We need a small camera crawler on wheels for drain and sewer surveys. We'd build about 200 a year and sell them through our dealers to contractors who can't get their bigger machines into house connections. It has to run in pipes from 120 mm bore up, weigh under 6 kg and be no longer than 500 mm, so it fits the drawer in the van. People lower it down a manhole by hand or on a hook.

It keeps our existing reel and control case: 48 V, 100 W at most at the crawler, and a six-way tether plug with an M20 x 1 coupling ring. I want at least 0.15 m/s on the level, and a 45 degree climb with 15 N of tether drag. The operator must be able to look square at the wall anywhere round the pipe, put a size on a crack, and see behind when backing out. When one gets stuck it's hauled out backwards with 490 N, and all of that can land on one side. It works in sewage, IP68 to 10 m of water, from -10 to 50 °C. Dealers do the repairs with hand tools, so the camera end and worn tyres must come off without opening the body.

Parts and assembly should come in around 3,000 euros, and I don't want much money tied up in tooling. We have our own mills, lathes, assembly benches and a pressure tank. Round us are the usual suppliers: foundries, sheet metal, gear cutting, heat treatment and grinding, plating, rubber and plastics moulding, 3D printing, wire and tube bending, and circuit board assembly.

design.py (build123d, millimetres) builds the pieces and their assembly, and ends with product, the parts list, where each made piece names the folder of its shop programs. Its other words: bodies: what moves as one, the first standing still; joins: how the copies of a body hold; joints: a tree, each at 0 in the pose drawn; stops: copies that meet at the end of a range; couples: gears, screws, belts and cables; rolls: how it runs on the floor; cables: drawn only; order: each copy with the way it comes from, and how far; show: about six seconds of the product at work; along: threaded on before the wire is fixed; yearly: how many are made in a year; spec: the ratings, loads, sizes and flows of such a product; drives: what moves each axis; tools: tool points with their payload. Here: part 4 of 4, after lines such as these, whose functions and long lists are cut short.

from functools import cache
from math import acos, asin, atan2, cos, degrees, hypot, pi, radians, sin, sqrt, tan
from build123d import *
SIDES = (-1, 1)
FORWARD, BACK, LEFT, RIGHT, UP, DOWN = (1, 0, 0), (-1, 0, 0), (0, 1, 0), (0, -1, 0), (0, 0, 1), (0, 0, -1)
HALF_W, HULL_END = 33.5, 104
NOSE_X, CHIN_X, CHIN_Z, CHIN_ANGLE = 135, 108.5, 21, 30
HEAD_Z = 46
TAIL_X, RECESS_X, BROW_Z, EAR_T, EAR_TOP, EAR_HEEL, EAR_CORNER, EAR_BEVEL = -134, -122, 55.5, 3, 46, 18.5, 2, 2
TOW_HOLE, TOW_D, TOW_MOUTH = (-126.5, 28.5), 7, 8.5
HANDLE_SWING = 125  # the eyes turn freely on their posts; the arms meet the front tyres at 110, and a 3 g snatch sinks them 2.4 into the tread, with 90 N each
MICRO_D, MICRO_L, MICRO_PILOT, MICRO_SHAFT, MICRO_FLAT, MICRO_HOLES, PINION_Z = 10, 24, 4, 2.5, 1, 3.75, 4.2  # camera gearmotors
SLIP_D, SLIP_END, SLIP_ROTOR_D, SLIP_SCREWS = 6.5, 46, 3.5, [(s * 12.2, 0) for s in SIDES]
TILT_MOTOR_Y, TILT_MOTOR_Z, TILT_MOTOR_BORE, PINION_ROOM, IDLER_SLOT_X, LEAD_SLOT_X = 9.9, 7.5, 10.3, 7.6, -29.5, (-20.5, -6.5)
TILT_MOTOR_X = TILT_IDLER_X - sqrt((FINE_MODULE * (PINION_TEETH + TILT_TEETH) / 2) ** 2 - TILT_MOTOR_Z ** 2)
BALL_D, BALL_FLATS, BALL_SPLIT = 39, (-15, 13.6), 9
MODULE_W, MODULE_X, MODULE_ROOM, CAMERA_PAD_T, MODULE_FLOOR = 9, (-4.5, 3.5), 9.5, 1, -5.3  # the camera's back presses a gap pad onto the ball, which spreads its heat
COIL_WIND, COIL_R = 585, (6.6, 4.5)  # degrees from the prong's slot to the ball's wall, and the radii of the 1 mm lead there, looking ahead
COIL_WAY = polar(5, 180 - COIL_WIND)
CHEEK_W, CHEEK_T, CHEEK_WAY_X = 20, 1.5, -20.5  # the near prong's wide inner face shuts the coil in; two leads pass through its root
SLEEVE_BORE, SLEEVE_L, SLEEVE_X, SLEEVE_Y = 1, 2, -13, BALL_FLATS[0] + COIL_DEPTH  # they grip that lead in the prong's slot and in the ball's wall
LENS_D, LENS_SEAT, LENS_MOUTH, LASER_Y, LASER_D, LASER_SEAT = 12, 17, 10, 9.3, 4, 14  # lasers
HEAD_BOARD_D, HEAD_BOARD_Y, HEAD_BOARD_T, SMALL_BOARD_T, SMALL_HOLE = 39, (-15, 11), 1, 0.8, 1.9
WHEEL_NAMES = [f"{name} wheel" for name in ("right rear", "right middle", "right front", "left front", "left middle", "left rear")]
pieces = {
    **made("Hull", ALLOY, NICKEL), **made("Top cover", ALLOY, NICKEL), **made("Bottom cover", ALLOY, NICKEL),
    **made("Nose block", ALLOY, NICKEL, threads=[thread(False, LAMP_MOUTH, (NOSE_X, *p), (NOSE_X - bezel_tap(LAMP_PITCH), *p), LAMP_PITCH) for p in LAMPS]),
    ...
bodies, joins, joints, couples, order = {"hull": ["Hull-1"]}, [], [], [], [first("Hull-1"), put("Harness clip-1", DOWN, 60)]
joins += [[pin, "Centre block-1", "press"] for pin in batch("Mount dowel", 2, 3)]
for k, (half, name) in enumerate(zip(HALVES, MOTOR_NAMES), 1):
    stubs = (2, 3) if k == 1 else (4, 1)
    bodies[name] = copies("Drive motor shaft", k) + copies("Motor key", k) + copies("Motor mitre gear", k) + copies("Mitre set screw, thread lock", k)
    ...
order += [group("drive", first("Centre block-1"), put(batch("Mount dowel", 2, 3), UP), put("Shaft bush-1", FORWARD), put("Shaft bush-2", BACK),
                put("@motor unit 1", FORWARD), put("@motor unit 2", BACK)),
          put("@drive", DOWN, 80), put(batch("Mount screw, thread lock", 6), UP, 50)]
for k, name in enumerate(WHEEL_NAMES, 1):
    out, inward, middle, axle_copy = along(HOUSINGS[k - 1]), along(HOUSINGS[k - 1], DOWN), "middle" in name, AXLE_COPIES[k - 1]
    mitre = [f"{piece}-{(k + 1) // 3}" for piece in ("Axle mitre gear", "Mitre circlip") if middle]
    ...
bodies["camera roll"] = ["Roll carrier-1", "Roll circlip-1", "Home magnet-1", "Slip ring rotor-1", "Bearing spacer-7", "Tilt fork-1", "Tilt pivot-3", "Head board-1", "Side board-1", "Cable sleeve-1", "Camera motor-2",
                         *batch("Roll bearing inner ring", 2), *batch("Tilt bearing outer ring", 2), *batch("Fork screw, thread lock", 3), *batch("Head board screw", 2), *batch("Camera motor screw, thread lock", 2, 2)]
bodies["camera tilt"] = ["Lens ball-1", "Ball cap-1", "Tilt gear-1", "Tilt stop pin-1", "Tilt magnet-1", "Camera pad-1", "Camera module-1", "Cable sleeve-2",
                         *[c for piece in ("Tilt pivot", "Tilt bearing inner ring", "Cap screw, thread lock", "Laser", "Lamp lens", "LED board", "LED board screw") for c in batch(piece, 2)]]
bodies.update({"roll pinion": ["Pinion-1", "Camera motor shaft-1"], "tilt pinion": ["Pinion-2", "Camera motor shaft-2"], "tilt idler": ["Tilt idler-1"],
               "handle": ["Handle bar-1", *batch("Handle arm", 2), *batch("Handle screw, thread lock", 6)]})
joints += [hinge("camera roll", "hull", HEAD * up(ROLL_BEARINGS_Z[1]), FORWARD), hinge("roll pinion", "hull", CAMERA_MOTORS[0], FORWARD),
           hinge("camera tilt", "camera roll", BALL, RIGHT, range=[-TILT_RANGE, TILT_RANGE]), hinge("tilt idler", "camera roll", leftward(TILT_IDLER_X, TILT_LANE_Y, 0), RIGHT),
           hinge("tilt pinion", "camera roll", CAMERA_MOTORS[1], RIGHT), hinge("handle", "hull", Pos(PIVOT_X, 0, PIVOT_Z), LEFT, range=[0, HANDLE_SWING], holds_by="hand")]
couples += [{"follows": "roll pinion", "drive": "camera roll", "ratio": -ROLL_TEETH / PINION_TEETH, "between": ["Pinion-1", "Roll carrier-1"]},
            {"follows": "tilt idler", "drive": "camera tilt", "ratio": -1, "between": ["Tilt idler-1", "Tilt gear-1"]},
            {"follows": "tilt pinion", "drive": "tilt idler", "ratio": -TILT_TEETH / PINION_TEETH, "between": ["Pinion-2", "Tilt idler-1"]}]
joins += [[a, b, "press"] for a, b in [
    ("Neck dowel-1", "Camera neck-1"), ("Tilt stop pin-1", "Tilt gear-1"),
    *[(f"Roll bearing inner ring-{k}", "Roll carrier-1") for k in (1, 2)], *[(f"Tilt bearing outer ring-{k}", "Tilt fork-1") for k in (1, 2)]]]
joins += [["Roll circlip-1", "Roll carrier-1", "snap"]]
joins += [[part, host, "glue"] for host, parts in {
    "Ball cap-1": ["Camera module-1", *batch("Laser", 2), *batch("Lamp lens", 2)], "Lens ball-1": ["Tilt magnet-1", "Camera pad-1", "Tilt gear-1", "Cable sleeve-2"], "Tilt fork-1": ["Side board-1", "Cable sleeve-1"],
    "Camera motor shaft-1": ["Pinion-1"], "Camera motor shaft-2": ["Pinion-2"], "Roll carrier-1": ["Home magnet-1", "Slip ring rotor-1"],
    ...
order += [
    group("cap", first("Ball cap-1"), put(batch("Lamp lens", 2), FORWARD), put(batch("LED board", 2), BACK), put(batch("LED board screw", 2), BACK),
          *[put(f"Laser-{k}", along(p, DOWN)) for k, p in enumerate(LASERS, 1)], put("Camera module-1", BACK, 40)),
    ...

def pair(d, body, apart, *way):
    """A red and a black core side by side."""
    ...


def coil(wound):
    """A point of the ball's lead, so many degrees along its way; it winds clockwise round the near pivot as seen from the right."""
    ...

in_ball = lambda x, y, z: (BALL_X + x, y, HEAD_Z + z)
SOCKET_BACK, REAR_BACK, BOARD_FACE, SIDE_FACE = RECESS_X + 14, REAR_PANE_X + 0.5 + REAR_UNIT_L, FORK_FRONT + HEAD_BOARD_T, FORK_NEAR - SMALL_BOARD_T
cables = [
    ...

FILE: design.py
    *pair(1.1, "camera roll", (0, 1.15, 0), ((NOSE_X + SLIP_END + 5, 0, HEAD_Z), FORWARD), (in_ball(BOARD_FACE, 0, 0), FORWARD)),  # slip ring rotor
    *pair(0.8, "camera roll", (0, 0, 0.85), (in_ball(TILT_MOTOR_X, TILT_MOTOR_Y - MICRO_L, TILT_MOTOR_Z), RIGHT), (in_ball(-26.4, -16.8, TILT_MOTOR_Z), FORWARD),
          (in_ball(-23.8, -16.8, TILT_MOTOR_Z), FORWARD), (in_ball(BOARD_FACE + 0.7, -14.1, TILT_MOTOR_Z), LEFT)),
    *pair(0.7, "camera roll", (0.75, 0, 0), (in_ball(BOARD_FACE + 0.9, -14.1, -7.6), RIGHT), (in_ball(CHEEK_WAY_X, -17.3, -7.2), (0.2, -0.95, 0.25)),
          (in_ball(-20, SIDE_FACE - 0.15, -6), (0.15, -0.5, 0.85)), (in_ball(-19.5, SIDE_FACE - 0.45, -3.5), UP)),  # tilt's home sensor
    # The ball's seven-core bundle, 1 mm across, lies in the near prong's slot, then in a loose coil 57 long between the ball's flat and the prong's cheek.
    # Over the tilt it winds from 475 to 695 degrees, at a mean radius of 6.8 to 4.7, and has room from 8 to 3.5
    *pair(0.5, "camera roll", (0, 0.35, 0.35), (in_ball(BOARD_FACE + 0.6, -13.2, 0), RIGHT), (in_ball(-17.5, -16.9, 0), FORWARD), (in_ball(SLEEVE_X + SLEEVE_L, -16.9, 0), FORWARD), (in_ball(-7.1, -15.1, 0.8), (0.45, 0.65, 0.6)),
          *[coil(wound) for wound in range(45, COIL_WIND, 45)],
          *[("camera tilt", in_ball(COIL_WAY[0], y, COIL_WAY[1]), LEFT) for y in (SLEEVE_Y, SLEEVE_Y + SLEEVE_L)], ("camera tilt", in_ball(3, -MODULE_W, COIL_WAY[1]), LEFT)),
    *[core for s in SIDES for core in pair(0.6, "camera tilt", (0, 1.2, 0), (in_ball(MODULE_X[1], 6 * s, 8 * s), FORWARD), (in_ball(BALL_SPLIT - SMALL_BOARD_T, 6 * s, 8 * s), FORWARD))],  # LED arcs
    *[core for s in SIDES for core in pair(0.5, "camera tilt", (0, 0, 1.2), (in_ball(2.4, MODULE_W * s, 0), (0, s, 0)), (in_ball(LASER_SEAT - 10, 10.6 * s, 0), FORWARD))],  # lasers
]

product = {
    "name": "Six-wheeled pipe inspection crawler robot",
    "yearly": 200,
    "pieces": pieces, "bodies": bodies, "joins": joins, "joints": joints, "couples": couples, "order": order,
    "stops": [{"joint": "handle", "at": 0, "between": ["Handle bar-1", "Tail block-1"]}, {"joint": "handle", "at": HANDLE_SWING, "between": ["Handle arm-1", "Tyre-3"]}],
    "rolls": {"along": list(FORWARD), "wheels": [[name, f"Tyre-{k}"] for k, name in enumerate(WHEEL_NAMES, 1)]},
    "drives": [{"joint": "right middle wheel", "by": ["Drive motor-1", "Drive motor shaft-1"], "rated": 1.9, "peak": 3.5, "speed": 330},
               {"joint": "left middle wheel", "by": ["Drive motor-2", "Drive motor shaft-2"], "rated": 1.9, "peak": 3.5, "speed": 330},
               {"joint": "camera roll", "by": ["Camera motor-1", "Camera motor shaft-1"], "rated": 0.1, "peak": 0.2, "speed": 50},
               {"joint": "camera tilt", "by": ["Camera motor-2", "Camera motor shaft-2"], "rated": 0.06, "peak": 0.12, "speed": 40}],
    "cables": cables,
    "tools": [{"on": "Camera module-1", "at": list(in_ball(LENS_SEAT + 1.3, 0, 0)), "payload_kg": 0}],
    "show": [{"move": {"roll": 220}, "seconds": 1.5}, {"light": True, "seconds": 0.3}, {"move": {"camera tilt": 90}, "seconds": 1}, {"move": {"camera roll": 360}, "seconds": 2, "steady": True},
             {"move": {"camera tilt": -90}, "seconds": 1}, {"move": {"camera tilt": 0, "roll": 0}, "seconds": 1.5}],
    "spec": {"grams": 5000, "volts": 48, "watts": 100, "ip": 68, "depth_m": 10, "use": "wet, outdoor", "celsius": [-10, 50],
             "loads": [{"on": "Tail block-1", "newtons": 490, "way": list(BACK), "at": [TOW_HOLE[0], HALF_W - EAR_T / 2, TOW_HOLE[1]]}, {"in": "Dome-1", "bar": 1}]},
}
